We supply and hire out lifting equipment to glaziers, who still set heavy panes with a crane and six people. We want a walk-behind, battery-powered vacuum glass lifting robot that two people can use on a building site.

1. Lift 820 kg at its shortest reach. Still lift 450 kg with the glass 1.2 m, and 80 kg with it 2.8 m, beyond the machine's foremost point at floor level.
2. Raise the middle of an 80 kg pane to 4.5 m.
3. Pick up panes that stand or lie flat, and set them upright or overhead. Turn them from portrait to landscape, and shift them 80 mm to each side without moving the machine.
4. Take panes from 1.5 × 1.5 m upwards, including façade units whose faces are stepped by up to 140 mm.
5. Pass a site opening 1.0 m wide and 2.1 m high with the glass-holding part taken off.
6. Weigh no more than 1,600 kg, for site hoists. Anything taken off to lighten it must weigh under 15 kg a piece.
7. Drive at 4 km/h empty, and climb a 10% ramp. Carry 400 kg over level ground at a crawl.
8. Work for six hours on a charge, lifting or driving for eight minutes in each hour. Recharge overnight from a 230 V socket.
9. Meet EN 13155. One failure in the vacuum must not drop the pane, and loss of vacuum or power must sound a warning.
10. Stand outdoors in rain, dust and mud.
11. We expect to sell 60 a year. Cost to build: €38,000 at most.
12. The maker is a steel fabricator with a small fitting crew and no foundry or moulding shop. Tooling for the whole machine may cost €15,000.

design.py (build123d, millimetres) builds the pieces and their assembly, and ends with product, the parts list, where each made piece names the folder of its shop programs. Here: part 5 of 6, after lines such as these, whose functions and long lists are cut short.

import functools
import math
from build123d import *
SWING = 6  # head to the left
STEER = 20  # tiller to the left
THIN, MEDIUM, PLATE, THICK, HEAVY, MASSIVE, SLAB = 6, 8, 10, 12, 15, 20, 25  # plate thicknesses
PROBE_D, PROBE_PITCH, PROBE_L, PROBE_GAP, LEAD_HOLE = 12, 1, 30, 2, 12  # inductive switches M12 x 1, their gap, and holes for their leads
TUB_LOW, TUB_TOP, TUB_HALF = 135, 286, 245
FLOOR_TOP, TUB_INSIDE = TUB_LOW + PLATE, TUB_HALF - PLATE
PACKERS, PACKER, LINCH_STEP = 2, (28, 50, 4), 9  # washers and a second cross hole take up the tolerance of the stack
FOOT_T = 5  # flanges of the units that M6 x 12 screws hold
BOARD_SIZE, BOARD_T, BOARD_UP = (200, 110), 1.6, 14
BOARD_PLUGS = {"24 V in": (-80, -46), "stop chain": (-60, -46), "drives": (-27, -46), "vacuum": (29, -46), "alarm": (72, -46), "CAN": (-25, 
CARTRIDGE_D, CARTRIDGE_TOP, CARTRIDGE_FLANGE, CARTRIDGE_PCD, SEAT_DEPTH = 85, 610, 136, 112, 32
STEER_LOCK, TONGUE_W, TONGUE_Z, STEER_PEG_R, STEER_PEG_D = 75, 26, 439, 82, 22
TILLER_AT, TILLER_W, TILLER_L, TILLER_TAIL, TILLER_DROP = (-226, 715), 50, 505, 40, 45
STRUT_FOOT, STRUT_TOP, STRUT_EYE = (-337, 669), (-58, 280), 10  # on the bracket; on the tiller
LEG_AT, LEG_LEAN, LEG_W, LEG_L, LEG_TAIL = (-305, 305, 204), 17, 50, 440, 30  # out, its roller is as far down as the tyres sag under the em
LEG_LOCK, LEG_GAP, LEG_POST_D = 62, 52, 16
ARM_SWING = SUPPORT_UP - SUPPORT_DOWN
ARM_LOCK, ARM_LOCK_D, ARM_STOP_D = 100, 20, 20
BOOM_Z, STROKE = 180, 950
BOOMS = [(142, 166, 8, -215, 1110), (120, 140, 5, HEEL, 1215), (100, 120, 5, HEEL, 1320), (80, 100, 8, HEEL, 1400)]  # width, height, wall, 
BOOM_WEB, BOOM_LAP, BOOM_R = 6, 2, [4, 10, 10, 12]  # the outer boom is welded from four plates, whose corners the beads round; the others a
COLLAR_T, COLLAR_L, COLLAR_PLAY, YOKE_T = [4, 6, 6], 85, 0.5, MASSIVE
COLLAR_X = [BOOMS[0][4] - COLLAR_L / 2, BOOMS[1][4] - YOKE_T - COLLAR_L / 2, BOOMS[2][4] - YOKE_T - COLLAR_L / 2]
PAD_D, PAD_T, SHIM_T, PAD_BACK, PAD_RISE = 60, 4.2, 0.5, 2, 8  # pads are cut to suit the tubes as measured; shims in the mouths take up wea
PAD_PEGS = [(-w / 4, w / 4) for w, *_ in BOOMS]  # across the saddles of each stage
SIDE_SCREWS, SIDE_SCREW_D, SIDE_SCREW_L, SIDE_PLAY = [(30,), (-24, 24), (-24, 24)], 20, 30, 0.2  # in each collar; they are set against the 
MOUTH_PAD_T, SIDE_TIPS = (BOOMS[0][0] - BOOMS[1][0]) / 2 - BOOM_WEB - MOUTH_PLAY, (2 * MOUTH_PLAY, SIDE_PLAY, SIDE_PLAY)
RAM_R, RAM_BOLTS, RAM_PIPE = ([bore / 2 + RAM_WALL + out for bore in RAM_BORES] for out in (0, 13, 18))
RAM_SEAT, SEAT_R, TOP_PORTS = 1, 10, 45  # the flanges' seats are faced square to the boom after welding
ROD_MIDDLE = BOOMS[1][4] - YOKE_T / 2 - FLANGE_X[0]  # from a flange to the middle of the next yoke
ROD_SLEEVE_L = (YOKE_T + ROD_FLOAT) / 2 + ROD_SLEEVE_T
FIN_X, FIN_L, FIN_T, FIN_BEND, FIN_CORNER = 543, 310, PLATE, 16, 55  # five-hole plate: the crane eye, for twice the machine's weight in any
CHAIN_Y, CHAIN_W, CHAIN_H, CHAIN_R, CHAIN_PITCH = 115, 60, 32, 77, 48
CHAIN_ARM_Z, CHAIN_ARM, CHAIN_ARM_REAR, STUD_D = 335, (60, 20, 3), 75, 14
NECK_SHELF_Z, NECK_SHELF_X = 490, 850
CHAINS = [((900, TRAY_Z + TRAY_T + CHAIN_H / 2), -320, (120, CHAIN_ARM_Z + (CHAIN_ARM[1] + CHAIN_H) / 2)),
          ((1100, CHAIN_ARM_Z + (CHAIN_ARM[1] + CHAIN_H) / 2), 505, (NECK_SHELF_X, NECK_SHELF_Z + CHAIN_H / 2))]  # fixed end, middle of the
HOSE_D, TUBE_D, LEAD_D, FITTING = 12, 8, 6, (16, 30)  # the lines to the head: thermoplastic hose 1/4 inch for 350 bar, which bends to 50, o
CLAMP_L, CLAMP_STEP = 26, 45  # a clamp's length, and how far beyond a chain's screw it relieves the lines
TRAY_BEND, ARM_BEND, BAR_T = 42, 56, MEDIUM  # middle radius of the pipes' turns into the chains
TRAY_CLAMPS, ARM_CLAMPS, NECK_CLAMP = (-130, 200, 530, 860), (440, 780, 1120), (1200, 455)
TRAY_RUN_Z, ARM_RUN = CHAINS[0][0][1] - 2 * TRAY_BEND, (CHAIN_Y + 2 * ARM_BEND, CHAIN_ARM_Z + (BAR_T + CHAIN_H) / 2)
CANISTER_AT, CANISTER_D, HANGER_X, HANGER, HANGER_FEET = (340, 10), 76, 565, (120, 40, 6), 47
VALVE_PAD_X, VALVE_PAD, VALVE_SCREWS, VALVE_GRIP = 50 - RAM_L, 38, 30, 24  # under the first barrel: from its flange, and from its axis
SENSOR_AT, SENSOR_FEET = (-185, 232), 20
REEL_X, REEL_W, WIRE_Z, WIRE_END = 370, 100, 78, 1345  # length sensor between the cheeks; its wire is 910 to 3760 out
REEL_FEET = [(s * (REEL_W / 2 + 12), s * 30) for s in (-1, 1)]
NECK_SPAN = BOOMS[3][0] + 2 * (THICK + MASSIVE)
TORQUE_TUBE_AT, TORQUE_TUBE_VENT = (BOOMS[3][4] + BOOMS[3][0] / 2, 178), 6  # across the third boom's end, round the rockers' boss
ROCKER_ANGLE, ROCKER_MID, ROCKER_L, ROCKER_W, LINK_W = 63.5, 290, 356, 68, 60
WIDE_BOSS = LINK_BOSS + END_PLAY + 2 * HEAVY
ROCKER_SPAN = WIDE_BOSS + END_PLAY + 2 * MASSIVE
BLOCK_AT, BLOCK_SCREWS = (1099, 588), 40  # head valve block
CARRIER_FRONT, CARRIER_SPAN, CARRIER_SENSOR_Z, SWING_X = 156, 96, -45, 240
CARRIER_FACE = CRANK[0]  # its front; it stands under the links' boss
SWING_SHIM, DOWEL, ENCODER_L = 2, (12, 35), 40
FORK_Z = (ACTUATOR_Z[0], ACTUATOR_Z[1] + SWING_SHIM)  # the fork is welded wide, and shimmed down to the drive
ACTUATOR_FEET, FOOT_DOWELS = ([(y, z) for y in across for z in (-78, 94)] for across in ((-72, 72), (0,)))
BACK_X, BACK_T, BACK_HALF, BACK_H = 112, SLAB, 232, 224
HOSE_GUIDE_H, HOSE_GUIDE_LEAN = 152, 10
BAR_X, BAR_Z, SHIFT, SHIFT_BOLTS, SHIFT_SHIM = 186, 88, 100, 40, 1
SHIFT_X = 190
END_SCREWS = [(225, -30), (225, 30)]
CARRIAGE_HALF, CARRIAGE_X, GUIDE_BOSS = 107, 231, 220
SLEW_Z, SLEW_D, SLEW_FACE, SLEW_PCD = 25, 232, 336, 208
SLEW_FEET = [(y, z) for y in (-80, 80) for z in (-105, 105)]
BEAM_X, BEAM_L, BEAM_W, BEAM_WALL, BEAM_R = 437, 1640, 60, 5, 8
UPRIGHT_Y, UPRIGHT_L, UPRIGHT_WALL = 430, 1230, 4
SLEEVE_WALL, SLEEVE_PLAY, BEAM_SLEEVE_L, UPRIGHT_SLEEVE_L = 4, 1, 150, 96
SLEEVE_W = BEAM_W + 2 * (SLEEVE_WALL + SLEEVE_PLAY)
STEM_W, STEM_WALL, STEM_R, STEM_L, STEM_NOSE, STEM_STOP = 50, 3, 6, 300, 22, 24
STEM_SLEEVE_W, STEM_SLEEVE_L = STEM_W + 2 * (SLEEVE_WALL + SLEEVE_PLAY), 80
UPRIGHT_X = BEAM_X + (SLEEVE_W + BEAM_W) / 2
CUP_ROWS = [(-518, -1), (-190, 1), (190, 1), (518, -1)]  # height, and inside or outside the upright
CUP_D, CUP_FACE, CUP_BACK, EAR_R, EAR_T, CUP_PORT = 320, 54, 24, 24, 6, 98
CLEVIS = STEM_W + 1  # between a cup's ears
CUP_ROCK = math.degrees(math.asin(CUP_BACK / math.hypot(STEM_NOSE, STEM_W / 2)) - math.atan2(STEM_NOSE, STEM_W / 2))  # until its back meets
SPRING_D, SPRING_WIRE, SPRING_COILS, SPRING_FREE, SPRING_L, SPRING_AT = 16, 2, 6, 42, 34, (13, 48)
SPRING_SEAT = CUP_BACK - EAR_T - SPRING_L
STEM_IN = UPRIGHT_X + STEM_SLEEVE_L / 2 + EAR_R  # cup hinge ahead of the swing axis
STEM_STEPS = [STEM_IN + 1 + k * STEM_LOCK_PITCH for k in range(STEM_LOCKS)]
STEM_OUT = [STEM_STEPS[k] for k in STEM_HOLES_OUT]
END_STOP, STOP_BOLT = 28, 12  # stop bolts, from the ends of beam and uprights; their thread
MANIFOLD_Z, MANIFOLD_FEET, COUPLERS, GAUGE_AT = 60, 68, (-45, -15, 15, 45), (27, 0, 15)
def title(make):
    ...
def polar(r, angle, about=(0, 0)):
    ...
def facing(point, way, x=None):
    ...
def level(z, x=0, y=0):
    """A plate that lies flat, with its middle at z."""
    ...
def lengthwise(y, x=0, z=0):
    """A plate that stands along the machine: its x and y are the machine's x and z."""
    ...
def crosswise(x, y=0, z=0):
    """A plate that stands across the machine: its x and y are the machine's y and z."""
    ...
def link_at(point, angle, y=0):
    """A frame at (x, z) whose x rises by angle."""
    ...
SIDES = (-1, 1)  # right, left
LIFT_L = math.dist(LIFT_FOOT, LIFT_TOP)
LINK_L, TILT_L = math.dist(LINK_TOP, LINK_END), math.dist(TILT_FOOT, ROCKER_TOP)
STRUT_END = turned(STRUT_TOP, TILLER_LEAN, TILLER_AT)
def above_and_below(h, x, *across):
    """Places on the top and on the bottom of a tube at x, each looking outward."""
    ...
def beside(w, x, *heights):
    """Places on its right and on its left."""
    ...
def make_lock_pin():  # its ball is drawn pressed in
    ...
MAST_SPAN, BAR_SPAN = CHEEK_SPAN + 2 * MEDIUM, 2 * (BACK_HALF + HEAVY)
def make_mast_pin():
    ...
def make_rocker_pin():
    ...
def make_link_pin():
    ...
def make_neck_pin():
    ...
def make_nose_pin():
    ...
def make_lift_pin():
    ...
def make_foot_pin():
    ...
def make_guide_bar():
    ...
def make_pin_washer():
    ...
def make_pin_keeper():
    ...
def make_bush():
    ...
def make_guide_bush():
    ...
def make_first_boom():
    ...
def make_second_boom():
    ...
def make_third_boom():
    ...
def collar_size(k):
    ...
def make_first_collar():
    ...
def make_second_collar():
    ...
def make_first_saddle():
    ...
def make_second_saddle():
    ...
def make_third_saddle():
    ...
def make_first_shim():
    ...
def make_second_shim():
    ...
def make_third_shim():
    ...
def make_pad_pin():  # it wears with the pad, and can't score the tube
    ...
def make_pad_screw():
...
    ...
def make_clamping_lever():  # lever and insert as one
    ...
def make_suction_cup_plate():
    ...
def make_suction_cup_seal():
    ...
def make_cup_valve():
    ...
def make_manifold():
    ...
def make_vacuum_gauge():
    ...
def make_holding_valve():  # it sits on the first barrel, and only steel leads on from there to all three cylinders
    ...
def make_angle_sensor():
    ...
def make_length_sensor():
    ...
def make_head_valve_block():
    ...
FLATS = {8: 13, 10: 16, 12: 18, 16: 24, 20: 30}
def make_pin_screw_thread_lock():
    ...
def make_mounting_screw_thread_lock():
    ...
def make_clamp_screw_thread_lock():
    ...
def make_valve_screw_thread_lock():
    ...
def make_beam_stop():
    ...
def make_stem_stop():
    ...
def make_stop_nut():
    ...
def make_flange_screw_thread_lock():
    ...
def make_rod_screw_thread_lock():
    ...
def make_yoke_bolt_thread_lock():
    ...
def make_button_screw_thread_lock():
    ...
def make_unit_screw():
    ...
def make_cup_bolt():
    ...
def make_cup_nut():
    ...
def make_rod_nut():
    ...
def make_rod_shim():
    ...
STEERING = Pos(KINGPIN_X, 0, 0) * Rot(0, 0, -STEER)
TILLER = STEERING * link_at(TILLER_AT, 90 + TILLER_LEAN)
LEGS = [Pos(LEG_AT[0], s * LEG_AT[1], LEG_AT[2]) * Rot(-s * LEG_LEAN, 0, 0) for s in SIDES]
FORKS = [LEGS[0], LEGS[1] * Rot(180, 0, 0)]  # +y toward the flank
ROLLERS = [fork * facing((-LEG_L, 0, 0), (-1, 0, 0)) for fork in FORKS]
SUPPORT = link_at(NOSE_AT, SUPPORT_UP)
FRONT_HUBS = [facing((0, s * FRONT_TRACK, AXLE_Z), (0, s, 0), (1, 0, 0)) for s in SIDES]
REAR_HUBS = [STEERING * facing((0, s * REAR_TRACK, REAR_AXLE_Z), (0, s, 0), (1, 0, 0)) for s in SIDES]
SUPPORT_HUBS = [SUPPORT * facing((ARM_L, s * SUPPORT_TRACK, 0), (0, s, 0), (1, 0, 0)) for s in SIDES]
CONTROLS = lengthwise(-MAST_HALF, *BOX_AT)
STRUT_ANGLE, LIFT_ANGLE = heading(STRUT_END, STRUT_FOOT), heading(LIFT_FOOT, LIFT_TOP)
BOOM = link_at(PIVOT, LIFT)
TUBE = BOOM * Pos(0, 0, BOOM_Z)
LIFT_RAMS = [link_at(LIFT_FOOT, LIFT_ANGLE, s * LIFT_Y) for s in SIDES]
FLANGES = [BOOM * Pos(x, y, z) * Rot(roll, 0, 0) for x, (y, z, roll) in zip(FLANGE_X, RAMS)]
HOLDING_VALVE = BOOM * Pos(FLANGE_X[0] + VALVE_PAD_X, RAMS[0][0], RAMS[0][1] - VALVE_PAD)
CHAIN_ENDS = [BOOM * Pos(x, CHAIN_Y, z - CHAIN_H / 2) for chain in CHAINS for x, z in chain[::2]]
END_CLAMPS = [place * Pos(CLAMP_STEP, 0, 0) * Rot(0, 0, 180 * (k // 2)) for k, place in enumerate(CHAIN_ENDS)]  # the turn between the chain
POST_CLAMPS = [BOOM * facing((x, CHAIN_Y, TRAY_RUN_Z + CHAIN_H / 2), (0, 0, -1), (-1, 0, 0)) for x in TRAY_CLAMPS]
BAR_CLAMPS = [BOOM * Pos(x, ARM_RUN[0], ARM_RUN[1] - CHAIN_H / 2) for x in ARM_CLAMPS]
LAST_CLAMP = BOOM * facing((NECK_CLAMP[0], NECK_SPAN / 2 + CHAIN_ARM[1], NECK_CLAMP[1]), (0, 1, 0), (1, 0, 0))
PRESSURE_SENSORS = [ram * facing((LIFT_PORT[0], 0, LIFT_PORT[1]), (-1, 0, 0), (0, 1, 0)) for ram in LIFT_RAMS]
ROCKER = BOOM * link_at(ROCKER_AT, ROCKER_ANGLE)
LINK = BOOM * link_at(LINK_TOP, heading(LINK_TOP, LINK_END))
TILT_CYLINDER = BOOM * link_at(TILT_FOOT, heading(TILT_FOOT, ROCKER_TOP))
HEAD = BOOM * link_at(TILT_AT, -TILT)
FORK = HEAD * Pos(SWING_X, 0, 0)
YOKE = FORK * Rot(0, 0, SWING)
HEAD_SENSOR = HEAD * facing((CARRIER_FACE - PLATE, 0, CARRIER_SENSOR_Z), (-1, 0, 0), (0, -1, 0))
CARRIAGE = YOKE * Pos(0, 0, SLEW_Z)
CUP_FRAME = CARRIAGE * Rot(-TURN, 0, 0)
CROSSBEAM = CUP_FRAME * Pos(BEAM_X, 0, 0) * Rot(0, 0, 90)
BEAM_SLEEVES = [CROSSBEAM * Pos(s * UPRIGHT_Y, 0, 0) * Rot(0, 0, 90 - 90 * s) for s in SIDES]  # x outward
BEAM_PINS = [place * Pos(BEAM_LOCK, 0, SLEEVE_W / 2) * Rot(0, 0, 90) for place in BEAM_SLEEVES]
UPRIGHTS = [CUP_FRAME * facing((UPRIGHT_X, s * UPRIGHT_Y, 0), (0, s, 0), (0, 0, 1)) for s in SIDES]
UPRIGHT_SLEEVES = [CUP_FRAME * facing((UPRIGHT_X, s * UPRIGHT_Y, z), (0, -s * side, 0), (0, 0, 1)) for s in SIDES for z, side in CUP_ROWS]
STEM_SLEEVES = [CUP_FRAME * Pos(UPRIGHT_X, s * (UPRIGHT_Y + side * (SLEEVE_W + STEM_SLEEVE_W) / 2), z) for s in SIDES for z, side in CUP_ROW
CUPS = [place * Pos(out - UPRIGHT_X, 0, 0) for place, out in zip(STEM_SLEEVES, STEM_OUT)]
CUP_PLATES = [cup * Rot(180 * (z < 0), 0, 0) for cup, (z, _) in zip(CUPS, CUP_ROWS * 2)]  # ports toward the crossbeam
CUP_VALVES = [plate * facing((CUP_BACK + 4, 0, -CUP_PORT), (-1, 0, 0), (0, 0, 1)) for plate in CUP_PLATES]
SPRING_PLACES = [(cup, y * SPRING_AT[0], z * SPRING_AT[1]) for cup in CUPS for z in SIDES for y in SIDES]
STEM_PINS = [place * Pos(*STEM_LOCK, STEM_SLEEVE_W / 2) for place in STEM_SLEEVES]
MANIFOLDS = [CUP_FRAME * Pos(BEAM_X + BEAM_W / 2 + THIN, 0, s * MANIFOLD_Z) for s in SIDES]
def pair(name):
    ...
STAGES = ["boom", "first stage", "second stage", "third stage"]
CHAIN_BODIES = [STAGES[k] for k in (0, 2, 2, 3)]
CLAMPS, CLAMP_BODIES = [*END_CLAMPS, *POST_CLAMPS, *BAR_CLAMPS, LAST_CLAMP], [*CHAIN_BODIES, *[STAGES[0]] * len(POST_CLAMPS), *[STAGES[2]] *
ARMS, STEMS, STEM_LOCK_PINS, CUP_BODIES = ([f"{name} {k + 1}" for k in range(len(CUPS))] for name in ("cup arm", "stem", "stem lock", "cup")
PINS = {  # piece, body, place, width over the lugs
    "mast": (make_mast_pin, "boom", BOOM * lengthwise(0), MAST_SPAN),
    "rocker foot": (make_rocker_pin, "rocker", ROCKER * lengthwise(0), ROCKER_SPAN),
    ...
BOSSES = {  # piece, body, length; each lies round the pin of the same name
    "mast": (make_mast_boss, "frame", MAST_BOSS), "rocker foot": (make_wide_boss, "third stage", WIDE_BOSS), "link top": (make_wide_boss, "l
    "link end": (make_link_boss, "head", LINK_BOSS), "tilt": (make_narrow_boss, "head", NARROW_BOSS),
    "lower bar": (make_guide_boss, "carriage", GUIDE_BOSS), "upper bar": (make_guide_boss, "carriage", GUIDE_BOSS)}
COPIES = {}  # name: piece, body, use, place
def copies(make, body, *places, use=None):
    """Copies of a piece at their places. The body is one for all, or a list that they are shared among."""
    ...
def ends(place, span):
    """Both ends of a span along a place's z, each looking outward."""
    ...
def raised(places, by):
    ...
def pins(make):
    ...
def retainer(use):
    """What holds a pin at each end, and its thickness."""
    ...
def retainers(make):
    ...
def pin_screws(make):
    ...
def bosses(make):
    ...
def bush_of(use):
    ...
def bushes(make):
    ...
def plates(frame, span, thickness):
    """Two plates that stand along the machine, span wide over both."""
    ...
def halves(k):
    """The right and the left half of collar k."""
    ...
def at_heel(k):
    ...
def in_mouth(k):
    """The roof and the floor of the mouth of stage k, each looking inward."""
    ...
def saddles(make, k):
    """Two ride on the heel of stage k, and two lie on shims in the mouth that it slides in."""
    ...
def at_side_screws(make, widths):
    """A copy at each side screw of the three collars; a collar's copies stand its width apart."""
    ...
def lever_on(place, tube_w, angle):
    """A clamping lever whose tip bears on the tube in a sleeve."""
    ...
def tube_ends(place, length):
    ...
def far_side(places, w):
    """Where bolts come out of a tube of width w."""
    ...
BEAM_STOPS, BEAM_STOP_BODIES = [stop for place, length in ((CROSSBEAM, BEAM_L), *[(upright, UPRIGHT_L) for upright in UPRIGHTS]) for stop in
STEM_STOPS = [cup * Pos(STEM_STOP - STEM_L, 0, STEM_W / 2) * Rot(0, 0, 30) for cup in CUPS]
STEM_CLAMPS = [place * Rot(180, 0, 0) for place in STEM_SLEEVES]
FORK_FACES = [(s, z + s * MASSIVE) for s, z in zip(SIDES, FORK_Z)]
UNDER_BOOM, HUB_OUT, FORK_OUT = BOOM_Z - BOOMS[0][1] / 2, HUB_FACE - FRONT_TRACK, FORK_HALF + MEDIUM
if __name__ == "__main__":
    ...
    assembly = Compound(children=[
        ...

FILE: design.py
        *copies(make_ram_lug, "boom", BOOM * crosswise(BOOMS[0][4] - YOKE_T / 2)),  # Ram lug
        *copies(make_five_hole_plate, "boom", BOOM * Pos(FIN_X, 0, 0)),  # Five hole plate
        *copies(make_chain_tray, "boom", BOOM),  # Chain tray
        *copies(make_hanger, "boom", BOOM * Pos(HANGER_X, 0, UNDER_BOOM - HANGER[1] / 2)),  # Hanger
        *copies(make_canister, "boom", BOOM * link_at(CANISTER_AT, 0)),  # Canister
        *copies(make_holding_valve, "boom", HOLDING_VALVE),  # Holding valve
        *copies(make_valve_screw_thread_lock, "boom", *[HOLDING_VALVE * facing((s * VALVE_SCREWS, 0, -VALVE_GRIP), (0, 0, -1)) for s in SIDES]),  # Valve screw, thread lock
        *copies(make_length_sensor, "boom", BOOM * Pos(REEL_X, 0, UNDER_BOOM)),  # Length sensor
        *copies(make_unit_screw, "boom", *[BOOM * facing((REEL_X + x, y, UNDER_BOOM - FOOT_T), (0, 0, -1)) for x, y in REEL_FEET], use="length sensor"),  # Unit screw
        *copies(make_angle_sensor, "boom", BOOM * lengthwise(-BOOMS[0][0] / 2, *SENSOR_AT)),  # Angle sensor
        *copies(make_unit_screw, "boom", *[BOOM * facing((HANGER_X, s * HANGER_FEET, UNDER_BOOM - HANGER[1] - FOOT_T), (0, 0, -1)) for s in SIDES], use="fittings"),  # Unit screw
        *copies(make_unit_screw, "boom", *[BOOM * lengthwise(-BOOMS[0][0] / 2 - FOOT_T, SENSOR_AT[0] + s * SENSOR_FEET, SENSOR_AT[1]) for s in SIDES], use="fittings"),  # Unit screw
        *copies(make_lift_barrel, pair("lift barrel"), *LIFT_RAMS),  # Lift barrel
        *copies(make_pressure_sensor, pair("lift barrel"), *PRESSURE_SENSORS),  # Pressure sensor
        *copies(make_lift_rod, pair("lift rod"), *LIFT_RAMS),  # Lift rod
        *copies(make_lift_rod_end, pair("lift rod"), *[ram * Pos(LIFT_L, 0, 0) for ram in LIFT_RAMS]),  # Lift rod end
        # telescope
        *copies(make_first_boom, "first stage", TUBE),  # First boom
        *copies(make_first_collar, "first stage", *halves(1)),  # First collar
        *copies(make_first_yoke, "first stage", BOOM * crosswise(BOOMS[1][4] - YOKE_T / 2)),  # First yoke
        *copies(make_second_boom, "second stage", TUBE),  # Second boom
        *copies(make_second_collar, "second stage", *halves(2)),  # Second collar
        *copies(make_second_yoke, "second stage", BOOM * crosswise(BOOMS[2][4] - YOKE_T / 2)),  # Second yoke
        *copies(make_chain_arm, "second stage", BOOM * Pos(0, CHAIN_Y, CHAIN_ARM_Z)),  # Chain arm
        *copies(make_third_boom, "third stage", TUBE),  # Third boom
        *copies(make_wire_lug, "third stage", BOOM * lengthwise(0)),  # Wire lug
        *copies(make_pad_pin, STAGES[1:], *[place for k in (1, 2, 3) for place in at_heel(k)]),  # Pad pin
        *copies(make_side_pad, STAGES[1:], *[place for k in (1, 2, 3) for place in at_heel(k)[-2:]]),  # Side pad
        *copies(make_mouth_pad, "boom", *[TUBE * place * Rot(180, 0, 0) for place in beside(BOOMS[0][0] - 2 * BOOM_WEB, COLLAR_X[0], *SIDE_SCREWS[0])]),  # Mouth pad
        *saddles(make_first_saddle, 1),  # First saddle
        *saddles(make_second_saddle, 2),  # Second saddle
        *saddles(make_third_saddle, 3),  # Third saddle
        *copies(make_first_shim, STAGES[0], *raised(in_mouth(0), SHIM_T / 2)),  # First shim
        *copies(make_second_shim, STAGES[1], *raised(in_mouth(1), SHIM_T / 2)),  # Second shim
        *copies(make_third_shim, STAGES[2], *raised(in_mouth(2), SHIM_T / 2)),  # Third shim
        *copies(make_pad_screw, STAGES[:3], *[TUBE * place for k, x in enumerate(COLLAR_X) for place in above_and_below(collar_size(k)[1], x, *PAD_PEGS[k + 1])]),  # Pad screw
        *at_side_screws(make_side_screw, [w + 2 * (tip + SIDE_SCREW_L) for (w, *_), tip in zip(BOOMS[1:], SIDE_TIPS)]),  # Side screw
        *at_side_screws(make_side_nut, [collar_size(k)[0] for k in range(len(COLLAR_X))]),  # Side nut
        *copies(make_telescope_barrel, "boom", FLANGES[0]),  # Telescope barrel
        *copies(make_telescope_pipe, "boom", FLANGES[0] * Pos(0, 0, RAM_PIPE[0])),  # Telescope pipe
        *copies(make_telescope_rod, "first stage", FLANGES[0]),  # Telescope rod
        *copies(make_middle_barrel, "first stage", FLANGES[1]),  # Middle barrel
        *copies(make_middle_pipe, "first stage", FLANGES[1] * Pos(0, 0, RAM_PIPE[1])),  # Middle pipe
        *copies(make_middle_rod, "second stage", FLANGES[1]),  # Middle rod
        *copies(make_rod_sleeve, STAGES[1:3], *[place for flange in FLANGES[:2] for place in ends(flange * crosswise(ROD_MIDDLE), 0)]),  # Rod sleeve
        *copies(make_rod_nut, STAGES[1:3], *[flange * crosswise(ROD_MIDDLE + ROD_SLEEVE_L) for flange in FLANGES[:2]]),  # Rod nut
        *copies(make_top_barrel, "second stage", FLANGES[2]),  # Top barrel
        *copies(make_top_pipe, "second stage", FLANGES[2] * Rot(TOP_PORTS, 0, 0) * Pos(0, 0, RAM_PIPE[2])),  # Top pipe
        *copies(make_top_rod, "third stage", FLANGES[2]),  # Top rod
        *copies(make_flange_screw_thread_lock, STAGES[:3], *[flange * facing((-HEAVY, s * bolts, 0), (-1, 0, 0)) for flange, bolts in zip(FLANGES, RAM_BOLTS) for s in SIDES], use="telescope"),  # Flange screw, thread lock
        *copies(make_chain_stud, [*CHAIN_BODIES[:3] * 2, STAGES[3]], *CHAIN_ENDS[:3], *END_CLAMPS[:3], LAST_CLAMP),  # Chain stud
        *copies(make_clamp_post, "boom", *POST_CLAMPS),  # Clamp post
        *copies(make_clamp_bar, "second stage", *BAR_CLAMPS),  # Clamp bar
        *copies(make_line_clamp, CLAMP_BODIES, *CLAMPS),  # Line clamp
        *copies(make_clamp_screw_thread_lock, CLAMP_BODIES, *raised(CLAMPS, CHAIN_H)),  # Clamp screw, thread lock
        *copies(make_long_chain_foot, "boom", BOOM * lengthwise(CHAIN_Y)),  # Long chain foot
        *copies(make_long_chain_head, "second stage", BOOM * lengthwise(CHAIN_Y)),  # Long chain head
        *copies(make_short_chain_foot, "second stage", BOOM * lengthwise(CHAIN_Y)),  # Short chain foot
        *copies(make_short_chain_head, "third stage", BOOM * lengthwise(CHAIN_Y)),  # Short chain head
        *copies(make_unit_screw, CHAIN_BODIES, *raised(CHAIN_ENDS, FOOT_T), use="chains"),  # Unit screw
        # gooseneck and tilt linkage
        *copies(make_neck_doubler, "third stage", *plates(BOOM, NECK_SPAN - 2 * MASSIVE, THICK)),  # Neck doubler
        *copies(make_torque_tube, "third stage", BOOM * Pos(TORQUE_TUBE_AT[0], 0, TORQUE_TUBE_AT[1]) * Rot(0, 0, -90)),  # Torque tube
        *copies(make_gooseneck, "third stage", *plates(BOOM, NECK_SPAN, MASSIVE)),  # Gooseneck
        *copies(make_chain_shelf, "third stage", BOOM * level(NECK_SHELF_Z - THIN / 2, NECK_SHELF_X)),  # Chain shelf
        *copies(make_valve_bracket, "third stage", BOOM * lengthwise((NECK_SPAN + THIN) / 2)),  # Valve bracket
        *copies(make_head_valve_block, "third stage", BOOM * link_at(BLOCK_AT, 0)),  # Head valve block
        *copies(make_button_screw_thread_lock, "third stage", *[BOOM * facing((BLOCK_AT[0] + s * BLOCK_SCREWS, NECK_SPAN / 2 + THIN, BLOCK_AT[1]), (0, 1, 0)) for s in SIDES], use="valve block"),  # Button screw, thread lock
        *bosses(make_wide_boss),  # Wide boss
        *copies(make_rocker, "rocker", *plates(ROCKER, ROCKER_SPAN, MASSIVE)),  # Rocker
        *copies(make_link, "link", *plates(LINK, WIDE_BOSS, HEAVY)),  # Link
        *copies(make_tilt_barrel, "tilt barrel", TILT_CYLINDER),  # Tilt barrel
        *copies(make_tilt_valve, "tilt barrel", TILT_CYLINDER),  # Tilt valve
        *copies(make_tilt_rod, "tilt rod", TILT_CYLINDER),  # Tilt rod
        # head
        *copies(make_carrier_plate, "head", *plates(HEAD, CARRIER_SPAN, HEAVY)),  # Carrier plate
        *copies(make_carrier_face, "head", HEAD * crosswise(CARRIER_FACE - PLATE / 2)),  # Carrier face
        *bosses(make_narrow_boss),  # Narrow boss
        *bosses(make_link_boss),  # Link boss
        *copies(make_angle_sensor, "head", HEAD_SENSOR),  # Angle sensor
        *copies(make_unit_screw, "head", *[HEAD_SENSOR * Pos(s * SENSOR_FEET, 0, FOOT_T) for s in SIDES]),  # Unit screw
        *copies(make_yoke_arm, "head", FORK * level(FORK_Z[1] + MASSIVE / 2)),  # Yoke arm
        *copies(make_lower_yoke_arm, "head", FORK * level(FORK_Z[0] - MASSIVE / 2)),  # Lower yoke arm
        *copies(make_swing_shaft, "head", FORK),  # Swing shaft
        *copies(make_swing_shim, "head", FORK * level(FORK_Z[1] - SWING_SHIM / 2)),  # Swing shim
        *copies(make_swing_dowel, "head", *[FORK * facing((x, y, z), (0, 0, s)) for s, z in FORK_FACES for x, y in ACTUATOR_DOWELS]),  # Swing dowel
        *copies(make_yoke_bolt_thread_lock, "head", *[FORK * facing((x, y, z), (0, 0, s)) for s, z in FORK_FACES for x, y in ACTUATOR_SCREWS]),  # Yoke bolt, thread lock
        *copies(make_swing_housing, "yoke", YOKE),  # Swing housing
        *copies(make_swing_encoder, "yoke", YOKE),  # Swing encoder
        *copies(make_swing_dowel, "yoke", *[YOKE * crosswise(BACK_X - HEAVY + DOWEL[1], y, z) for y, z in FOOT_DOWELS]),  # Swing dowel
        *copies(make_flange_screw_thread_lock, "yoke", *[YOKE * facing((BACK_X - HEAVY, y, z), (-1, 0, 0)) for y, z in ACTUATOR_FEET], use="actuator"),  # Flange screw, thread lock
        *copies(make_back_plate, "yoke", YOKE * crosswise(BACK_X + BACK_T / 2)),  # Back plate
        *copies(make_hose_guide, "yoke", YOKE * link_at((BACK_X + BACK_T - THIN, BACK_H / 2), 90 - HOSE_GUIDE_LEAN) * level(THIN / 2)),  # Hose guide
        *copies(make_end_plate, "yoke", *plates(YOKE, BAR_SPAN, HEAVY)),  # End plate
        *copies(make_button_screw_thread_lock, "yoke", *[end for x, z in END_SCREWS for end in ends(YOKE * lengthwise(0, x, z), BAR_SPAN)], use="end plates"),  # Button screw, thread lock
        *copies(make_shift_rod, "yoke", YOKE * lengthwise(0, SHIFT_X)),  # Shift rod
        *copies(make_rod_shim, "yoke", *ends(YOKE * lengthwise(0, SHIFT_X), 2 * SHIFT_END)),  # Rod shim
        *copies(make_rod_screw_thread_lock, "yoke", *ends(YOKE * lengthwise(0, SHIFT_X), BAR_SPAN)),  # Rod screw, thread lock
        *copies(make_shift_barrel, "carriage", YOKE * lengthwise(0, SHIFT_X)),  # Shift barrel
        *copies(make_mounting_screw_thread_lock, "carriage", *[YOKE * lengthwise(-CARRIAGE_HALF - PLATE, SHIFT_X, s * SHIFT_BOLTS) for s in SIDES], use="shift barrel"),  # Mounting screw, thread lock
        *copies(make_carriage_cheek, "carriage", *plates(YOKE, 2 * CARRIAGE_HALF, HEAVY)),  # Carriage cheek
        *bosses(make_guide_boss),  # Guide boss
        *copies(make_carriage_plate, "carriage", CARRIAGE * crosswise(CARRIAGE_X + HEAVY / 2)),  # Carriage plate
        *copies(make_slew_housing, "carriage", CARRIAGE),  # Slew housing
        *copies(make_worm_case, "carriage", CARRIAGE),  # Worm case
        *copies(make_slew_encoder, "carriage", CARRIAGE * facing((WORM_X, WORM_Y, WORM_LOW), (0, 0, -1))),  # Slew encoder
        *copies(make_slew_valve, "carriage", CARRIAGE),  # Slew valve
        *copies(make_valve_screw_thread_lock, "carriage", *[CARRIAGE * Pos(x, y, MOTOR_TOP + RELIEF_T) for x, y in RELIEF_SCREWS]),  # Valve screw, thread lock
        *copies(make_flange_screw_thread_lock, "carriage", *[CARRIAGE * crosswise(SLEW_BASE + HEAVY, y, z) for y, z in SLEW_FEET], use="slew"),  # Flange screw, thread lock
        # cup frame
        *copies(make_slew_ring, "cup frame", CUP_FRAME),  # Slew ring
        *copies(make_hub_plate, "cup frame", CUP_FRAME * crosswise(SLEW_FACE + HEAVY / 2)),  # Hub plate
        *copies(make_flange_screw_thread_lock, "cup frame", *[CUP_FRAME * crosswise(SLEW_FACE + HEAVY, y, z) for y, z in SLEW_SCREWS], use="hub"),  # Flange screw, thread lock
        *copies(make_hub_tube, "cup frame", CUP_FRAME),  # Hub tube
        *copies(make_crossbeam, "cup frame", CROSSBEAM),  # Crossbeam
        *copies(make_manifold_plate, "cup frame", CUP_FRAME * crosswise(BEAM_X + (BEAM_W + THIN) / 2)),  # Manifold plate
        *copies(make_manifold, "cup frame", *MANIFOLDS),  # Manifold
        *copies(make_vacuum_gauge, "cup frame", *[manifold * Pos(*GAUGE_AT) for manifold in MANIFOLDS]),  # Vacuum gauge
        *copies(make_unit_screw, "cup frame", *[manifold * crosswise(FOOT_T, s * MANIFOLD_FEET) for manifold in MANIFOLDS for s in SIDES], use="manifolds"),  # Unit screw
        *copies(make_beam_sleeve, pair("upright"), *BEAM_SLEEVES),  # Beam sleeve
        *copies(make_upright, pair("upright"), *UPRIGHTS),  # Upright
        *copies(make_lock_pin, pair("beam lock"), *BEAM_PINS, use="beam"),  # Lock pin
        *copies(make_upright_sleeve, ARMS, *UPRIGHT_SLEEVES),  # Upright sleeve
        *copies(make_stem_sleeve, ARMS, *STEM_CLAMPS),  # Stem sleeve
        *copies(make_lever_boss, pair("upright"), *raised(BEAM_SLEEVES, SLEEVE_W / 2), use="beam"),  # Lever boss
        *copies(make_lever_boss, ARMS, *raised(UPRIGHT_SLEEVES, SLEEVE_W / 2), use="upright"),  # Lever boss
        *copies(make_lever_boss, ARMS, *raised(STEM_CLAMPS, STEM_SLEEVE_W / 2), use="stem"),  # Lever boss
        *copies(make_clamping_lever, pair("upright"), *[lever_on(place, BEAM_W, 90 * s) for s, place in zip(SIDES, BEAM_SLEEVES)], use="beam"),  # Clamping lever
        *copies(make_clamping_lever, ARMS, *[lever_on(place, BEAM_W, 180) for place in UPRIGHT_SLEEVES], use="upright"),  # Clamping lever
        *copies(make_clamping_lever, ARMS, *[lever_on(place, STEM_W, 180) for place in STEM_CLAMPS], use="stem"),  # Clamping lever
        *copies(make_beam_plug, "cup frame", *tube_ends(CROSSBEAM, BEAM_L)),  # Beam plug
        *copies(make_upright_plug, pair("upright"), *[end for place in UPRIGHTS for end in tube_ends(place, UPRIGHT_L)]),  # Upright plug
        *copies(make_beam_stop, BEAM_STOP_BODIES, *BEAM_STOPS),  # Beam stop
        *copies(make_stop_nut, BEAM_STOP_BODIES, *far_side(BEAM_STOPS, BEAM_W)),  # Stop nut
        *copies(make_stem, STEMS, *CUPS),  # Stem
        *copies(make_spring_seat, STEMS, *[cup * Rot(roll, 0, 0) * crosswise(SPRING_SEAT - THIN / 2) for cup in CUPS for roll in (0, 180)]),  # Spring seat
        *copies(make_cup_spring, STEMS, *[cup * crosswise(SPRING_SEAT, y, z) for cup, y, z in SPRING_PLACES]),  # Cup spring
        *copies(make_stem_pin, STEM_LOCK_PINS, *STEM_PINS),  # Stem pin
        *copies(make_stem_plug, STEMS, *[cup * facing((-STEM_L, 0, 0), (-1, 0, 0), (0, 1, 0)) for cup in CUPS]),  # Stem plug
        *copies(make_stem_stop, STEMS, *STEM_STOPS),  # Stem stop
        *copies(make_stop_nut, STEMS, *far_side(STEM_STOPS, STEM_W)),  # Stop nut
        *copies(make_suction_cup_plate, CUP_BODIES, *CUP_PLATES),  # Suction cup plate
        *copies(make_suction_cup_seal, CUP_BODIES, *CUPS),  # Suction cup seal
        *copies(make_cup_valve, CUP_BODIES, *CUP_VALVES),  # Cup valve
        *copies(make_cup_bolt, CUP_BODIES, *[cup * lengthwise(-CLEVIS / 2 - EAR_T) for cup in CUPS]),  # Cup bolt
        *copies(make_cup_nut, CUP_BODIES, *[cup * facing((0, CLEVIS / 2 + EAR_T, 0), (0, 1, 0)) for cup in CUPS]),  # Cup nut
        # pins and bushes
        *pins(make_mast_pin),  # Mast pin
        *pins(make_rocker_pin),  # Rocker pin
        *pins(make_link_pin),  # Link pin
        *pins(make_neck_pin),  # Neck pin
        *pins(make_nose_pin),  # Nose pin
        *pins(make_lift_pin),  # Lift pin
        *pins(make_foot_pin),  # Foot pin
        *pins(make_guide_bar),  # Guide bar
        *retainers(make_pin_washer),  # Pin washer
        *retainers(make_pin_keeper),  # Pin keeper
        *pin_screws(make_pin_screw_thread_lock),  # Pin screw, thread lock
        *bushes(make_bush),  # Bush
        *bushes(make_guide_bush),  # Guide bush
    ])


    # ============================================================ product
    def named(piece, *which):
        """The copies of a piece: all, or those of the given bodies or uses."""
        return [name for name, (kind, body, use, _) in COPIES.items() if piece in (kind, kind.removesuffix(", thread lock")) and (not which or body in which or use in which)]

    def at(frame, point=(0, 0, 0)):
        return [round(v, 3) for v in (frame * Pos(*point)).position]

    def way(frame, vector):
        return [round(v, 6) for v in (frame * Pos(*vector)).position - frame.position]

    def joined(kind, first, second):
        """Joins the copies of two pieces, shared evenly among each other."""
        first, second = (named(p) if isinstance(p, str) else p for p in (first, second))
        count = max(len(first), len(second))
        return [[first[k * len(first) // count], second[k * len(second) // count], kind] for k in range(count)]

    def hinge(name, on, moves, frame, axis, limits=None, **words):
        return {"name": name, "type": "hinge", "on": on, "moves": moves, "at": at(frame), "axis": way(frame, axis), **({"range": limits} if limits else {}), **words}

    def slide(name, on, moves, frame, axis, limits, **words):
        return {**hinge(name, on, moves, frame, axis, limits, **words), "type": "slide"}

    def put(names, direction=None, travel=None):
        names = named(names) if isinstance(names, str) else names
        return [{"put": names, **({"from": list(direction), "travel": travel} if direction else {})}]

    def put_by(names, frame, *moves):
        """Several straight moves, from the place outward."""
        return [{"put": named(names) if isinstance(names, str) else names, "path": [way(frame, move) for move in moves]}]

    def along_own(names, travel, axis=(0, 0, 1)):
        """Each copy comes in along an axis of its own; those that come the same way share a step."""
        ways = {}
        for name in named(names) if isinstance(names, str) else names:
            ways.setdefault(tuple(way(COPIES[name][3], axis)), []).append(name)
        return [step for direction, batch in ways.items() for step in put(batch, direction, travel)]

    def from_sides(names, frame, travel):
        """The first half comes from the right, the second from the left."""
        names = named(names) if isinstance(names, str) else names
        return put(names[:len(names) // 2], way(frame, RIGHT), travel) + put(names[len(names) // 2:], way(frame, LEFT), travel)

    def aside(name, *steps):
        """What is built aside, before it is put in as one."""
        return [{"group": name, "steps": [step for some in steps for step in some]}]

    def pinned(use, travel=300):
        """A pin, then its washers and screws."""
        return along_own(named(title(PINS[use][0]), use), travel) + along_own(named(title(retainer(use)[0]), use), 12) + along_own(named("Pin screw", use), 30)

    def bushed(use):
        return along_own(named(title(BOSSES[use][0]), use), 260) + along_own(named(title(bush_of(use)), use), 50)

    UP, DOWN, AHEAD, BACK, LEFT, RIGHT = (0, 0, 1), (0, 0, -1), (1, 0, 0), (-1, 0, 0), (0, 1, 0), (0, -1, 0)
    WORLD = Pos()

    WELDS = [("Floor", p) for p in ("Flank", "Nose plate", "Bulkhead", "Cross member", "Cross plate", "Lift lug", "Shelf post", "Battery stop")] + [
        ("Flank", "Nose plate"), ("Flank", "Bulkhead"), ("Flank", "Cross member"), ("Flank", "Quarter plate"), (["Quarter plate-1"], "Type plate"), ("Quarter plate", "Rail"), ("Cross plate", "Rail"), ("Lift lug", "Bulkhead"), ("Lift lug", "Cross plate"),
        *[("Axle horn", p) for p in ("Flank", "Floor", "Nose back")], *[("Nose web", p) for p in ("Nose plate", "Nose back", "Nose top")],
        *[("Nose top", p) for p in ("Nose plate", "Nose back", "Flank")], ("Nose back", "Floor"), ("Nose back", "Flank"), (named("Quadrant")[2:], "Switch tab"),
        *[("Shoulder plate", p) for p in ("Rail", "Quarter plate", "Flank", "Cross plate", "Bulkhead")], ("Switch plate", ["Shoulder plate-1"]),
        (named("Flank") * 2, "Hood tab"), ("Rail", "Deck"), ("Rail", "Tail plate"), ("Rail", "Kingpin plate"), ("Rail", "Mast seat"), ("Rail", "Weight peg"),
        ("Tail plate", "Deck"), ("Tail plate", "Kingpin plate"), ("Kingpin plate", "Steering peg"), ("Mast plate", "Mast seat"), ("Mast plate", "Deck"), ("Mast plate", "Mast front"),
        ("Mast plate", "Mast back"), ("Mast plate", "Mast boss"), ("Nose plate", "Quadrant"), ("Quadrant", "Arm stop"), ("Flank", "Upper leg plate"), ("Flank", "Lower leg plate"),
        ("Upper leg plate", "Leg stop"), ("Lower leg plate", "Leg stop"), *[("Leg web", p) for p in ("Flank", "Upper leg plate", "Lower leg plate")],
        (named("Lower leg plate") + named("Quadrant")[2:3], "Switch pad"), ("Mudguard", "Mudguard web"),
        ("Kingpin", "Rear axle"), ("Kingpin", "Steering tongue"), ("Steering block", "Tiller bracket"), ("Tiller bracket", "Remote holder"),
        *[("Tiller bracket", [stop]) for stop in named("Tiller stop")], ("Stabiliser", "Roller axle"), ("Support arm", "Support axle"),
        *[("Outer boom", p) for p in ("Boom top", "Boom bottom", "Outer collar", "Boom cap", "Cheek")], ("Cheek", named("Cheek ring")), ("Boom top", "Five hole plate"), ("Boom bottom", "Hanger"), (["Outer boom-2"], "Chain tray"),
        *[([f"{collar_name}-1"], [f"{collar_name}-2"]) for collar_name in ("Outer collar", "First collar", "Second collar")], (["Outer collar-1"], "Ram lug"),
        ("First boom", "First collar"), ("First boom", "First yoke"), ("First collar", "First yoke"), ("Second boom", "Second collar"), ("Second boom", "Second yoke"),
        ("Second collar", "Second yoke"), ("Second yoke", "Chain arm"), ("Chain tray", named("Chain stud", "boom")), ("Chain arm", named("Chain stud", "second stage")),
        ("Chain tray", "Clamp post"), ("Chain arm", "Clamp bar"), (named("Gooseneck")[1:], named("Chain stud", "third stage")),
        ("Third boom", "Wire lug"), ("Third boom", "Neck doubler"), ("Third boom", "Torque tube"), ("Neck doubler", "Gooseneck"), ("Torque tube", "Gooseneck"), ("Gooseneck", named("Wide boss", "rocker foot")),
        (named("Gooseneck")[1:], "Chain shelf"), (named("Gooseneck")[1:], "Valve bracket"), ("Link", named("Wide boss", "link top")),
        ("Carrier plate", "Carrier face"), ("Carrier plate", "Narrow boss"), ("Carrier plate", "Link boss"), ("Carrier face", "Link boss"), ("Carrier face", "Lower yoke arm"),
        ("Link boss", "Yoke arm"), ("Carrier plate", "Yoke arm"), ("Carrier plate", "Lower yoke arm"),
        ("Back plate", "End plate"), ("Back plate", "Hose guide"),
        ("Carriage plate", "Carriage cheek"), *[("Carriage cheek", [guide]) for guide in named("Guide boss")],
        ("Hub plate", "Hub tube"), ("Hub tube", "Crossbeam"), ("Crossbeam", "Manifold plate"), ("Hub tube", "Manifold plate"), ("Beam sleeve", "Upright"), ("Upright sleeve", "Stem sleeve"), ("Stem", "Spring seat"),
        (named("Beam sleeve") + named("Upright sleeve") + named("Stem sleeve"), "Lever boss"),
        ("Lift rod", "Lift rod end"), ("Tilt barrel", "Tilt valve")]  # both come joined from the cylinders' maker, who screws the valve to its pad
    PRESSED = [*[(named(title(boss_piece), use), named(title(bush_of(use)), use)) for use, (boss_piece, *_) in BOSSES.items()], ("Cartridge", "Bearing cup"), ("Cartridge", "Kingpin seal"),
               (named("First boom") + named("Second boom") + named("Third boom"), "Pad pin"), ("Crossbeam", "Beam plug"), ("Upright", "Upright plug"), ("Stem", "Stem plug"),
               (named("Lower yoke arm") + named("Yoke arm") + named("Back plate"), "Swing dowel"), (named("Swing shaft") * 2 + named("Swing housing"), "Swing dowel"),
               (named("Wheel bolt", "roller"), "Bolt cap"), ("Leg bolt", "Hinge cap"),
               (named("Flank") + named("Nose plate") + named("Nose back"), "Cable bush")]
    GLUED = [("Suction cup plate", "Suction cup seal"), ("Shelf", "Battery strip")]  # a cup's maker vulcanises its seal on
    HUNG = [*[(named("Weight peg")[k::2], "Counterweight") for k in (0, 1)], (named("Weight peg") * PACKERS, "Packing washer"), ("Remote holder", "Radio transmitter")]
    CLIPPED = [("Linch pin", "Weight peg")]  # the pin's sprung ring snaps over the peg; it is drawn open

    STEM_END = UPRIGHT_X - STEM_SLEEVE_L / 2 - FLATS[STOP_BOLT] / 2 + STEM_L - STEM_STOP
    UPRIGHT_IN, UPRIGHT_OUT = UPRIGHT_Y - BEAM_SLEEVE_L / 2 - MANIFOLD_FEET - 12, BEAM_L / 2 - END_STOP - FLATS[STOP_BOLT] / 2 - BEAM_SLEEVE_L / 2 - UPRIGHT_Y

    LIFT_OUT, TILT_OUT = (room[1] - room[0] - PISTON - inward for room, inward in ((LIFT_ROOM, LIFT_IN), (TILT_ROOM, TILT_IN)))
    TELESCOPE = ["first extension", "second extension", "third extension"]
    BARRELS, RODS, PIPES = ([f"{ram} {part}-1" for ram in ("Telescope", "Middle", "Top")] for part in ("barrel", "rod", "pipe"))
    PULLED = {"arm lock": 260, **dict.fromkeys(pair("leg lock") + pair("beam lock"), 100), **dict.fromkeys(STEM_LOCK_PINS, 72)}  # how far each lock pin comes out

    def lock_pin(body, on, place):
        return slide(body, on, body, place, UP, [0, PULLED[body]], loose=True)

    def pulled(*locks):
        return {body: PULLED[body] for body in locks}

    def cup_arm(k):
        """Arm k slides along its upright, outward from the crossbeam, between the next cups and the stop bolt."""
        side, row = divmod(k, len(CUP_ROWS))
        rows = slice(k - row, k - row + len(CUP_ROWS))
        (outer, _), (inner, _) = CUP_ROWS[:1:-1]
        between = outer - inner - math.sqrt(CUP_D ** 2 - (SLEEVE_W + STEM_SLEEVE_W) ** 2)
        limits = [CUP_D - 2 * inner, between] if abs(CUP_ROWS[row][0]) == inner else [-between, UPRIGHT_L / 2 - END_STOP - FLATS[STOP_BOLT] / 2 - UPRIGHT_SLEEVE_L / 2 - outer]
        return slide(ARMS[k], pair("upright")[side], ARMS[k], UPRIGHT_SLEEVES[k], (math.copysign(1, CUP_ROWS[row][0]), 0, 0), limits,
                     after={body: STEM_STEPS[0] - out for body, out in zip(STEMS[rows], STEM_OUT[rows])},
                     holds_by=[named("Clamping lever", "upright")[k], named("Upright")[side]])

    JOINTS = [
        hinge("lift", "frame", "boom", BOOM, RIGHT, [-34, 46]),  # the limiter keeps a steep boom a little out, so that the chain's loop clears the tiller
        *[slide(name, STAGES[k], STAGES[k + 1], TUBE, AHEAD, [0, STROKE]) for k, name in enumerate(TELESCOPE)],  # one valve runs them out in turn, not each by itself
        hinge("tilt", "third stage", "head", HEAD, RIGHT, [-90, 60]),
        hinge("swing", "head", "yoke", YOKE, UP, [-90 - SWING, 90 - SWING]),
        slide("shift", "yoke", "carriage", YOKE * Pos(BAR_X, 0, BAR_Z), LEFT, [-SHIFT, SHIFT]),
        hinge("rotation", "carriage", "cup frame", CARRIAGE * Pos(SLEW_FACE, 0, 0), AHEAD, [-180, 180]),
        *[hinge(f"{body} foot", "frame", body, ram, RIGHT) for body, ram in zip(pair("lift barrel"), LIFT_RAMS)],
        *[slide(f"{body} stroke", on, body, ram, AHEAD, [-LIFT_IN, LIFT_OUT]) for on, body, ram in zip(pair("lift barrel"), pair("lift rod"), LIFT_RAMS)],
        hinge("rocker foot", "third stage", "rocker", ROCKER, RIGHT),
        hinge("link top", "rocker", "link", LINK, RIGHT),
        hinge("tilt foot", "third stage", "tilt barrel", TILT_CYLINDER, RIGHT),
        slide("tilt stroke", "tilt barrel", "tilt rod", TILT_CYLINDER, AHEAD, [-TILT_IN, TILT_OUT]),
        *[hinge(body, "frame", body, hub, (0, 0, s)) for s, body, hub in zip(SIDES, pair("wheel"), FRONT_HUBS)],
        hinge("steering", "frame", "steering", STEERING * Pos(0, 0, CARTRIDGE_TOP), UP, [STEER - STEER_LOCK, STEER + STEER_LOCK], holds_by="hand"),
        *[hinge(body, "steering", body, hub, (0, 0, s)) for s, body, hub in zip(SIDES, pair("rear wheel"), REAR_HUBS)],
        hinge("tiller", "steering", "tiller", TILLER, RIGHT, [0, TILLER_DROP], holds_by=["Gas spring tube-1", "Gas spring rod-1"]),
        hinge("strut foot", "steering", "strut rod", STEERING * link_at(STRUT_FOOT, 0), RIGHT),
        slide("strut stroke", "strut rod", "strut tube", STEERING * link_at(STRUT_FOOT, STRUT_ANGLE), AHEAD, [-10, 90]),
        *[lock_pin(body, on, leg * Pos(-LEG_LOCK, 0, 0)) for body, on, leg in zip(pair("leg lock"), pair("stabiliser"), LEGS)],
        *[hinge(body, "frame", body, fork, UP, [0, 90], after=pulled(lock), holds_by=[pin_copy, jaw])
          for body, fork, lock, pin_copy, jaw in zip(pair("stabiliser"), FORKS, pair("leg lock"), named("Lock pin", "legs"), named("Upper leg plate"))],
        *[hinge(body, on, body, axle_end, UP) for on, body, axle_end in zip(pair("stabiliser"), pair("roller"), ROLLERS)],
        lock_pin("arm lock", "support arm", SUPPORT * lengthwise(0, ARM_LOCK)),
        hinge("support arm", "frame", "support arm", SUPPORT, LEFT, [0, ARM_SWING], after=pulled("arm lock"), holds_by=["Arm lock pin-1", "Quadrant-1"]),
        *[hinge(body, "support arm", body, hub, (0, 0, s)) for s, body, hub in zip(SIDES, pair("support wheel"), SUPPORT_HUBS)],
        *[lock_pin(*lock) for lock in zip(pair("beam lock"), pair("upright"), BEAM_PINS)],
        *[slide(body, on, body, place, UP, [0, PULLED[body]], comes_out=True) for body, on, place in zip(STEM_LOCK_PINS, ARMS, STEM_PINS)],
        *[slide(body, "cup frame", body, place, AHEAD, [-UPRIGHT_IN, UPRIGHT_OUT], after=pulled(lock), holds_by=[lever, "Crossbeam-1"])  # the lever takes up the play, the lock pin bears the load
          for body, place, lock, lever in zip(pair("upright"), BEAM_SLEEVES, pair("beam lock"), named("Clamping lever", "beam"))],
        *[cup_arm(k) for k in range(len(ARMS))],
        *[slide(body, ARMS[k], body, STEM_SLEEVES[k], AHEAD, [STEM_IN - STEM_OUT[k], STEM_END - STEM_OUT[k]], after=pulled(STEM_LOCK_PINS[k]),
                holds_by=[named("Stem pin")[k], named("Stem")[k]]) for k, body in enumerate(STEMS)],  # here too the lever only takes up the play
        *[hinge(body, on, body, cup, RIGHT, [-CUP_ROCK, CUP_ROCK]) for on, body, cup in zip(STEMS, CUP_BODIES, CUPS)]]

    SPRINGS = [{"copy": name, "from": [STEMS[k // 4], at(cup, (SPRING_SEAT, y, z))], "to": [CUP_BODIES[k // 4], at(cup, (SPRING_SEAT + SPRING_L, y, z))]}
               for k, (name, (cup, y, z)) in enumerate(zip(named("Cup spring"), SPRING_PLACES))]

    STOPS = [
        *[{"joint": name, "at": end, "between": [rod_copy, tube]} for name, rod_copy, tube in zip(TELESCOPE, RODS, BARRELS) for end in (0, STROKE)],
        *[{"joint": "shift", "at": s * SHIFT, "between": ["Shift rod-1", "Shift barrel-1"]} for s in SIDES],
        *[{"joint": "steering", "at": STEER + s * STEER_LOCK, "between": ["Steering tongue-1", peg]} for s, peg in zip(SIDES, named("Steering peg"))],
        *[{"joint": "tiller", "at": end, "between": ["Tiller-1", stop]} for end, stop in zip((0, TILLER_DROP), named("Tiller stop"))],
        *[{"joint": pair("stabiliser")[k // 2], "at": 90 * (k % 2), "between": [named("Stabiliser")[k // 2], stop]} for k, stop in enumerate(named("Leg stop"))],
        *[{"joint": "support arm", "at": end, "between": ["Support arm-1", "Arm stop-1"]} for end in (0, ARM_SWING)],
        *[{"joint": body, "at": 0, "between": [pin_copy, tube]} for body, pin_copy, tube in zip(STEM_LOCK_PINS, named("Stem pin"), named("Stem sleeve"))],
        *[{"joint": body, "at": s * CUP_ROCK, "between": [plate, stem]} for body, plate, stem in zip(CUP_BODIES, named("Suction cup plate"), named("Stem")) for s in SIDES]]

    LOOPS = [
        *[{"between": [body, "boom"], "at": at(ram, (LIFT_L, 0, 0)), "axis": list(RIGHT)} for body, ram in zip(pair("lift rod"), LIFT_RAMS)],
        {"between": ["link", "head"], "at": at(LINK, (LINK_L, 0, 0)), "axis": list(RIGHT)},
        {"between": ["tilt rod", "rocker"], "at": at(ROCKER, (ROCKER_L, 0, 0)), "axis": list(RIGHT)},
        {"between": ["strut tube", "tiller"], "at": at(STEERING * link_at(STRUT_END, 0)), "axis": way(STEERING, RIGHT)}]

    # The pump gives 4.6 l/min; rated is at 230 bar, peak at the relief valve's 250. A hydraulic axis has no brake but its holding valve or worm
    DRIVES = [
        {"joint": "lift", "by": ["Lift barrel-1", "Lift rod-1"], "rated": 51000, "peak": 55500, "speed": 2, "brake": True},  # two of 88.5 kN on an arm of 289, as drawn; 51700 level, 46600 at the lowest, 33300 at the highest
        *[{"joint": name, "by": [tube, rod_copy], "rated": rated, "peak": peak, "speed": speed, "brake": True}
          for name, tube, rod_copy, (rated, peak, speed) in zip(TELESCOPE, BARRELS, RODS, ((33900, 36800, 39), (17600, 19100, 60), (17600, 19100, 60)))],  # pulling in
        {"joint": "tilt", "by": ["Tilt barrel-1", "Tilt rod-1"], "rated": 12800, "peak": 14000, "speed": 4, "brake": True},  # boom at its highest, pane upright; 19600 as drawn, 9100 square below the boom, 7100 folded right down
        {"joint": "swing", "by": ["Swing shaft-1", "Swing housing-1"], "rated": 6100, "peak": 6700, "speed": 6, "brake": True},  # its vane sweeps 316 cm3 a radian, and its seals take 15%
        {"joint": "shift", "by": ["Shift barrel-1", "Shift rod-1"], "rated": 21500, "peak": 23500, "speed": 20, "brake": True},
        {"joint": "rotation", "by": ["Slew housing-1", "Slew ring-1"], "rated": 1500, "peak": 1800, "speed": 9, "brake": True},  # the relief valve on its motor is set to 120 bar
        *[{"joint": body, "by": ["Transaxle-1", shaft], "rated": 90, "peak": 270, "speed": 360, "brake": True} for body, shaft in zip(pair("wheel"), named("Half shaft"))]]

    def run(body, frame, *points):
        return [(body, Vector(at(frame, point))) for point in points]

    def cable(d, finish, *runs):
        """A line through runs of points; at each it heads midway between its two chords."""
        points = [point for some in runs for point in some]
        chords = [(b[1] - a[1]).normalized() for a, b in zip(points, points[1:])]
        heads = [(before + after).normalized() for before, after in zip(chords[:1] + chords, chords + chords[-1:])]
        return {"d": d, "finish": finish, "through": [[body, [round(v, 2) for v in point], [round(v, 4) for v in head]] for (body, point), head in zip(points, heads)]}

    def in_tub(*points):
        return run("frame", WORLD, *points)

    def on_boom(stage, *points):
        return run(STAGES[stage], BOOM, *points)

    def arc(middle, r, start, end, count):
        return [polar(r, start + (end - start) * k / count, middle) for k in range(count + 1)]

    def up_the_mast(y):
        """From under the hood through the deck, up the mast's front and over its head."""
        return in_tub((-900, y, 522), (-1000, y, 505), (-1090, y, 525), (-1127, y, 595), (-1149, y, 734), (-1172, y, 903), (-1205, y, 1027)) + on_boom(0, (98, y, -50), (68, y, 25), (0, y, 70))

    def jog(start, end):
        """Two like arcs that take a line aside, from one run along x to another."""
        start, step = Vector(start), Vector(end) - Vector(start)
        aside, angle = Vector(0, step.Y, step.Z), 2 * math.atan2(math.hypot(step.Y, step.Z), step.X)
        half = [Vector(step.X / 2 * math.sin(angle * t) / math.sin(angle), 0, 0) + aside * (1 - math.cos(angle * t)) / (1 - math.cos(angle)) / 2 for t in (0.05, 0.5, 1)]
        return [tuple(point) for point in (start, *[start + p for p in half], *[start + step - p for p in half[-2::-1]], start + step)]

    def through_clamps(places, y, z, heading=1):
        return [(x + s * heading * CLAMP_L / 2, y, z) for x in places for s in SIDES]

    def round_the_tail(mast_y, across, up):
        """Up the mast, then in a half circle behind the boom to the first clamp under the tray."""
        start, end = Vector(-185, mast_y, 56 + up), Vector(-185, CHAIN_Y + across, TRAY_RUN_Z - up)
        bow = [(start + end) / 2 + (end - start) / 2 * along + Vector(-out * (end - start).length / 2, 0, 0) for along, out in arc((0, 0), 1, 180, 0, 6)]
        return up_the_mast(mast_y) + on_boom(0, (-70, mast_y, 64), (-150, mast_y, start.Z), *map(tuple, bow), *through_clamps(TRAY_CLAMPS[:1], end.Y, end.Z))

    def under_the_tray(across, up):
        """Forward through the clamps, and up into the long chain."""
        y, (x, z) = CHAIN_Y + across, CHAINS[0][0]
        turn_x = x + CLAMP_STEP + CLAMP_L / 2 + FITTING[1]
        return on_boom(0, (TRAY_CLAMPS[0] + CLAMP_L / 2 + FITTING[1], y, TRAY_RUN_Z - up), *through_clamps(TRAY_CLAMPS[1:], y, TRAY_RUN_Z - up), (turn_x - 10, y, TRAY_RUN_Z - up),
                       *[(u, y, v) for u, v in arc((turn_x + 5, z - TRAY_BEND), TRAY_BEND + up, -90, 90, 6)], (turn_x, y, z + up))

    def in_chain(k, across, up):
        """Through energy chain k from clamp to clamp; the lines close up between its bands."""
        ((x0, z0), loop, (x1, z1)), across = CHAINS[k], across * (-1) ** k
        y, close = CHAIN_Y + across, CHAIN_Y + across * 0.85
        return (on_boom(2 * k, *through_clamps([x0 + CLAMP_STEP], y, z0 + up, -1), (x0 - 10, close, z0 + up), (x0 - 60, close, z0 + up))
                + on_boom(k + 1, (loop + 60, close, z0 + up), *[(x, close, z) for x, z in arc((loop, z0 + CHAIN_R), CHAIN_R - up, 270, 90, 6)])
                + on_boom(k + 2, (loop + 45, close, z0 + 2 * CHAIN_R - 4 - up), (x1 - 45, close, z1 - up), (x1 - 10, close, z1 - up), *through_clamps([x1 + CLAMP_STEP], y, z1 - up)))

    def beside_the_arm(across, up):
        """From the long chain out to the clamp bars, forward through them, and round into the short chain."""
        (x0, z), (x1, _), (y, low) = CHAINS[0][2], CHAINS[1][0], ARM_RUN
        start, turn_x = (x + CLAMP_STEP + CLAMP_L / 2 + FITTING[1] for x in (x0, x1))
        bow = [(u, v, low + (z - low) * n / 6 + up) for n, (u, v) in enumerate(arc((turn_x + 5, CHAIN_Y + ARM_BEND), ARM_BEND + across, 90, -90, 6))]
        return on_boom(2, *jog((start, CHAIN_Y + across, z - up), (start + 180, y + across, low + up)), *through_clamps(ARM_CLAMPS, y + across, low + up), (turn_x - 10, y + across, low + up),
                       *bow, (turn_x, CHAIN_Y - across, z + up))

    def along_the_boom(mast_y, *lane):
        """A tube or lead that runs in one length from the mast to the gooseneck."""
        return round_the_tail(mast_y, *lane) + under_the_tray(*lane) + in_chain(0, *lane) + beside_the_arm(*lane) + in_chain(1, *lane)

    def oil_to_the_head(start, mast_y, port_y, across, up):
        """Hose where it flexes and steel pipe where it doesn't, with a fitting at each change."""
        (x, z), (block_x, block_z) = CHAINS[1][2], BLOCK_AT
        runs = [start + round_the_tail(mast_y, across, up), under_the_tray(across, up), in_chain(0, across, up), beside_the_arm(across, up), in_chain(1, across, up),
                on_boom(3, *jog((x + CLAMP_STEP + CLAMP_L / 2 + FITTING[1], CHAIN_Y - across, z), (block_x - 77, port_y, block_z - 10)))]
        return [*[cable(HOSE_D, PIPE if k % 2 else HOSE, points) for k, points in enumerate(runs)], *[cable(FITTING[0], PIPE, before[-1:], after[:1]) for before, after in zip(runs, runs[1:])]]

    def on_the_neck(across, up):
        return run("third stage", LAST_CLAMP, *through_clamps([0], across, CHAIN_H / 2 + up))

    def rolling_links(k, dy):
        """One side of energy chain k, from its fixed run round the loop to its moving run."""
        (_, z), loop, _ = CHAINS[k]
        return cable(CHAIN_H, "black plastic", on_boom(2 * k, (loop + STROKE / (k + 1), CHAIN_Y + dy, z)),
                     on_boom(k + 1, (loop + 60, CHAIN_Y + dy, z), *[(x, CHAIN_Y + dy, up) for x, up in arc((loop, z + CHAIN_R), CHAIN_R, 270, 135, 3)], (loop - 12, CHAIN_Y + dy, z + 2 * CHAIN_R - 1)),
                     on_boom(k + 2, (loop + 4, CHAIN_Y + dy, z + 2 * CHAIN_R)))

    def hanging_loop(dy):
        """The slack under the head that lets the cup frame tilt, swing and turn."""
        return (on_boom(3, (1440, 144 + dy, 215), (1446, 138 + dy, 110)) + run("head", HEAD, *[(x, y + dy, z) for x, y, z in ((-100, 122, -185), (-60, 100, -280), (8, 75, -415), (146, 60, -537), (348, 60, -555), (514, 60, -484))])
                + run("cup frame", CUP_FRAME, (410, 20 + dy, -330), (478, dy, -190), (496, dy, -125)))

    def over_the_head(dy, dz):
        """The sleeved hoses from the selector valves to the head's actuators."""
        return (on_boom(3, *[(x, y + dy, z + dz) for x, y, z in ((1041, 0, 636), (1080, 0, 680), (1160, 5, 680), (1241, 45, 642), (1292, 102, 570), (1330, 124, 470), (1390, 142, 392), (1470, 142, 335))])
                + run("head", HEAD, *[(x, y + dy, z + dz) for x, y, z in ((-40, 140, 100), (110, 126, 122), (240, 80, 165))]))

    def to_the_lift(x, s):
        """A slack arch from the valve bank's port at x down to the right lift cylinder's valve, whose ports move little."""
        ports = run("right lift barrel", LIFT_RAMS[0], *[(LIFT_VALVE_TOP + up, s * LIFT_HOSES[0], LIFT_HOSES[1]) for up in (25, 0)])
        start, end = Vector(x, -75, PORT_Z + 10), Vector(-904, ports[0][1].Y, PORT_Z + 10)
        bow = [(start + end) / 2 + (end - start) / 2 * along + Vector(0, 0, up * (end - start).length / 2) for along, up in arc((0, 0), 1, 180, 0, 6)]
        return cable(13, HOSE, in_tub((x, -75, PORT_Z), *map(tuple, bow)), ports)

    def to_the_tilt(s):
        """A loop ahead of the selector valves, above the gooseneck's plates; it opens as the tilt cylinder sinks between them."""
        x, z = BLOCK_AT
        return cable(9, HOSE, on_boom(3, (x + 77, s * 22, z + 12), (x + 97, s * 22, z + 13), *[(u, s * 22, v) for u, v in arc((x + 150, z - 12), 40, 100, -80, 6)]),
                     run("tilt barrel", TILT_CYLINDER, *[(u, s * 14, TILT_VALVE_Z + 11) for u in (280, 255)]))

    def under_the_neck():
        """The sleeved loop that takes the CAN lead past the tilt pin."""
        return on_boom(3, (1432, 30, 108), (1455, 26, 82)) + run("head", HEAD, (-24, 16, -133), (20, 8, -112), (70, 0, -100))

    def along_the_flank(s):
        """Inside the tub, over the cross member to the loom."""
        return in_tub((-272, s * 220, 282), (LEG_AT[0], s * 222, TUB_TOP + 12), (-350, s * 225, 284), (-470, s * (TUB_INSIDE - 6), 270), (-790, s * (TUB_INSIDE - 6), 270),
                      (-845, s * 226, 305), (-862, s * 196, 335), (-863, s * 150, 388), (-862, s * 60 - 20, 408), LOOM_END)

    def from_probe(place):
        return run("frame", place, (0, 0, PROBE_L), (0, 0, PROBE_L + 4))

    def into_the_box(plug):
        """From the gland to one of the board's plugs."""
        x, y = BOARD_PLUGS[plug]
        return run("frame", CONTROLS, (-55, -52, 40), ((x - 55) / 2, y / 2 - 14, 62), (x, y + 2, 50), (x, y, BOARD_UP + 11))
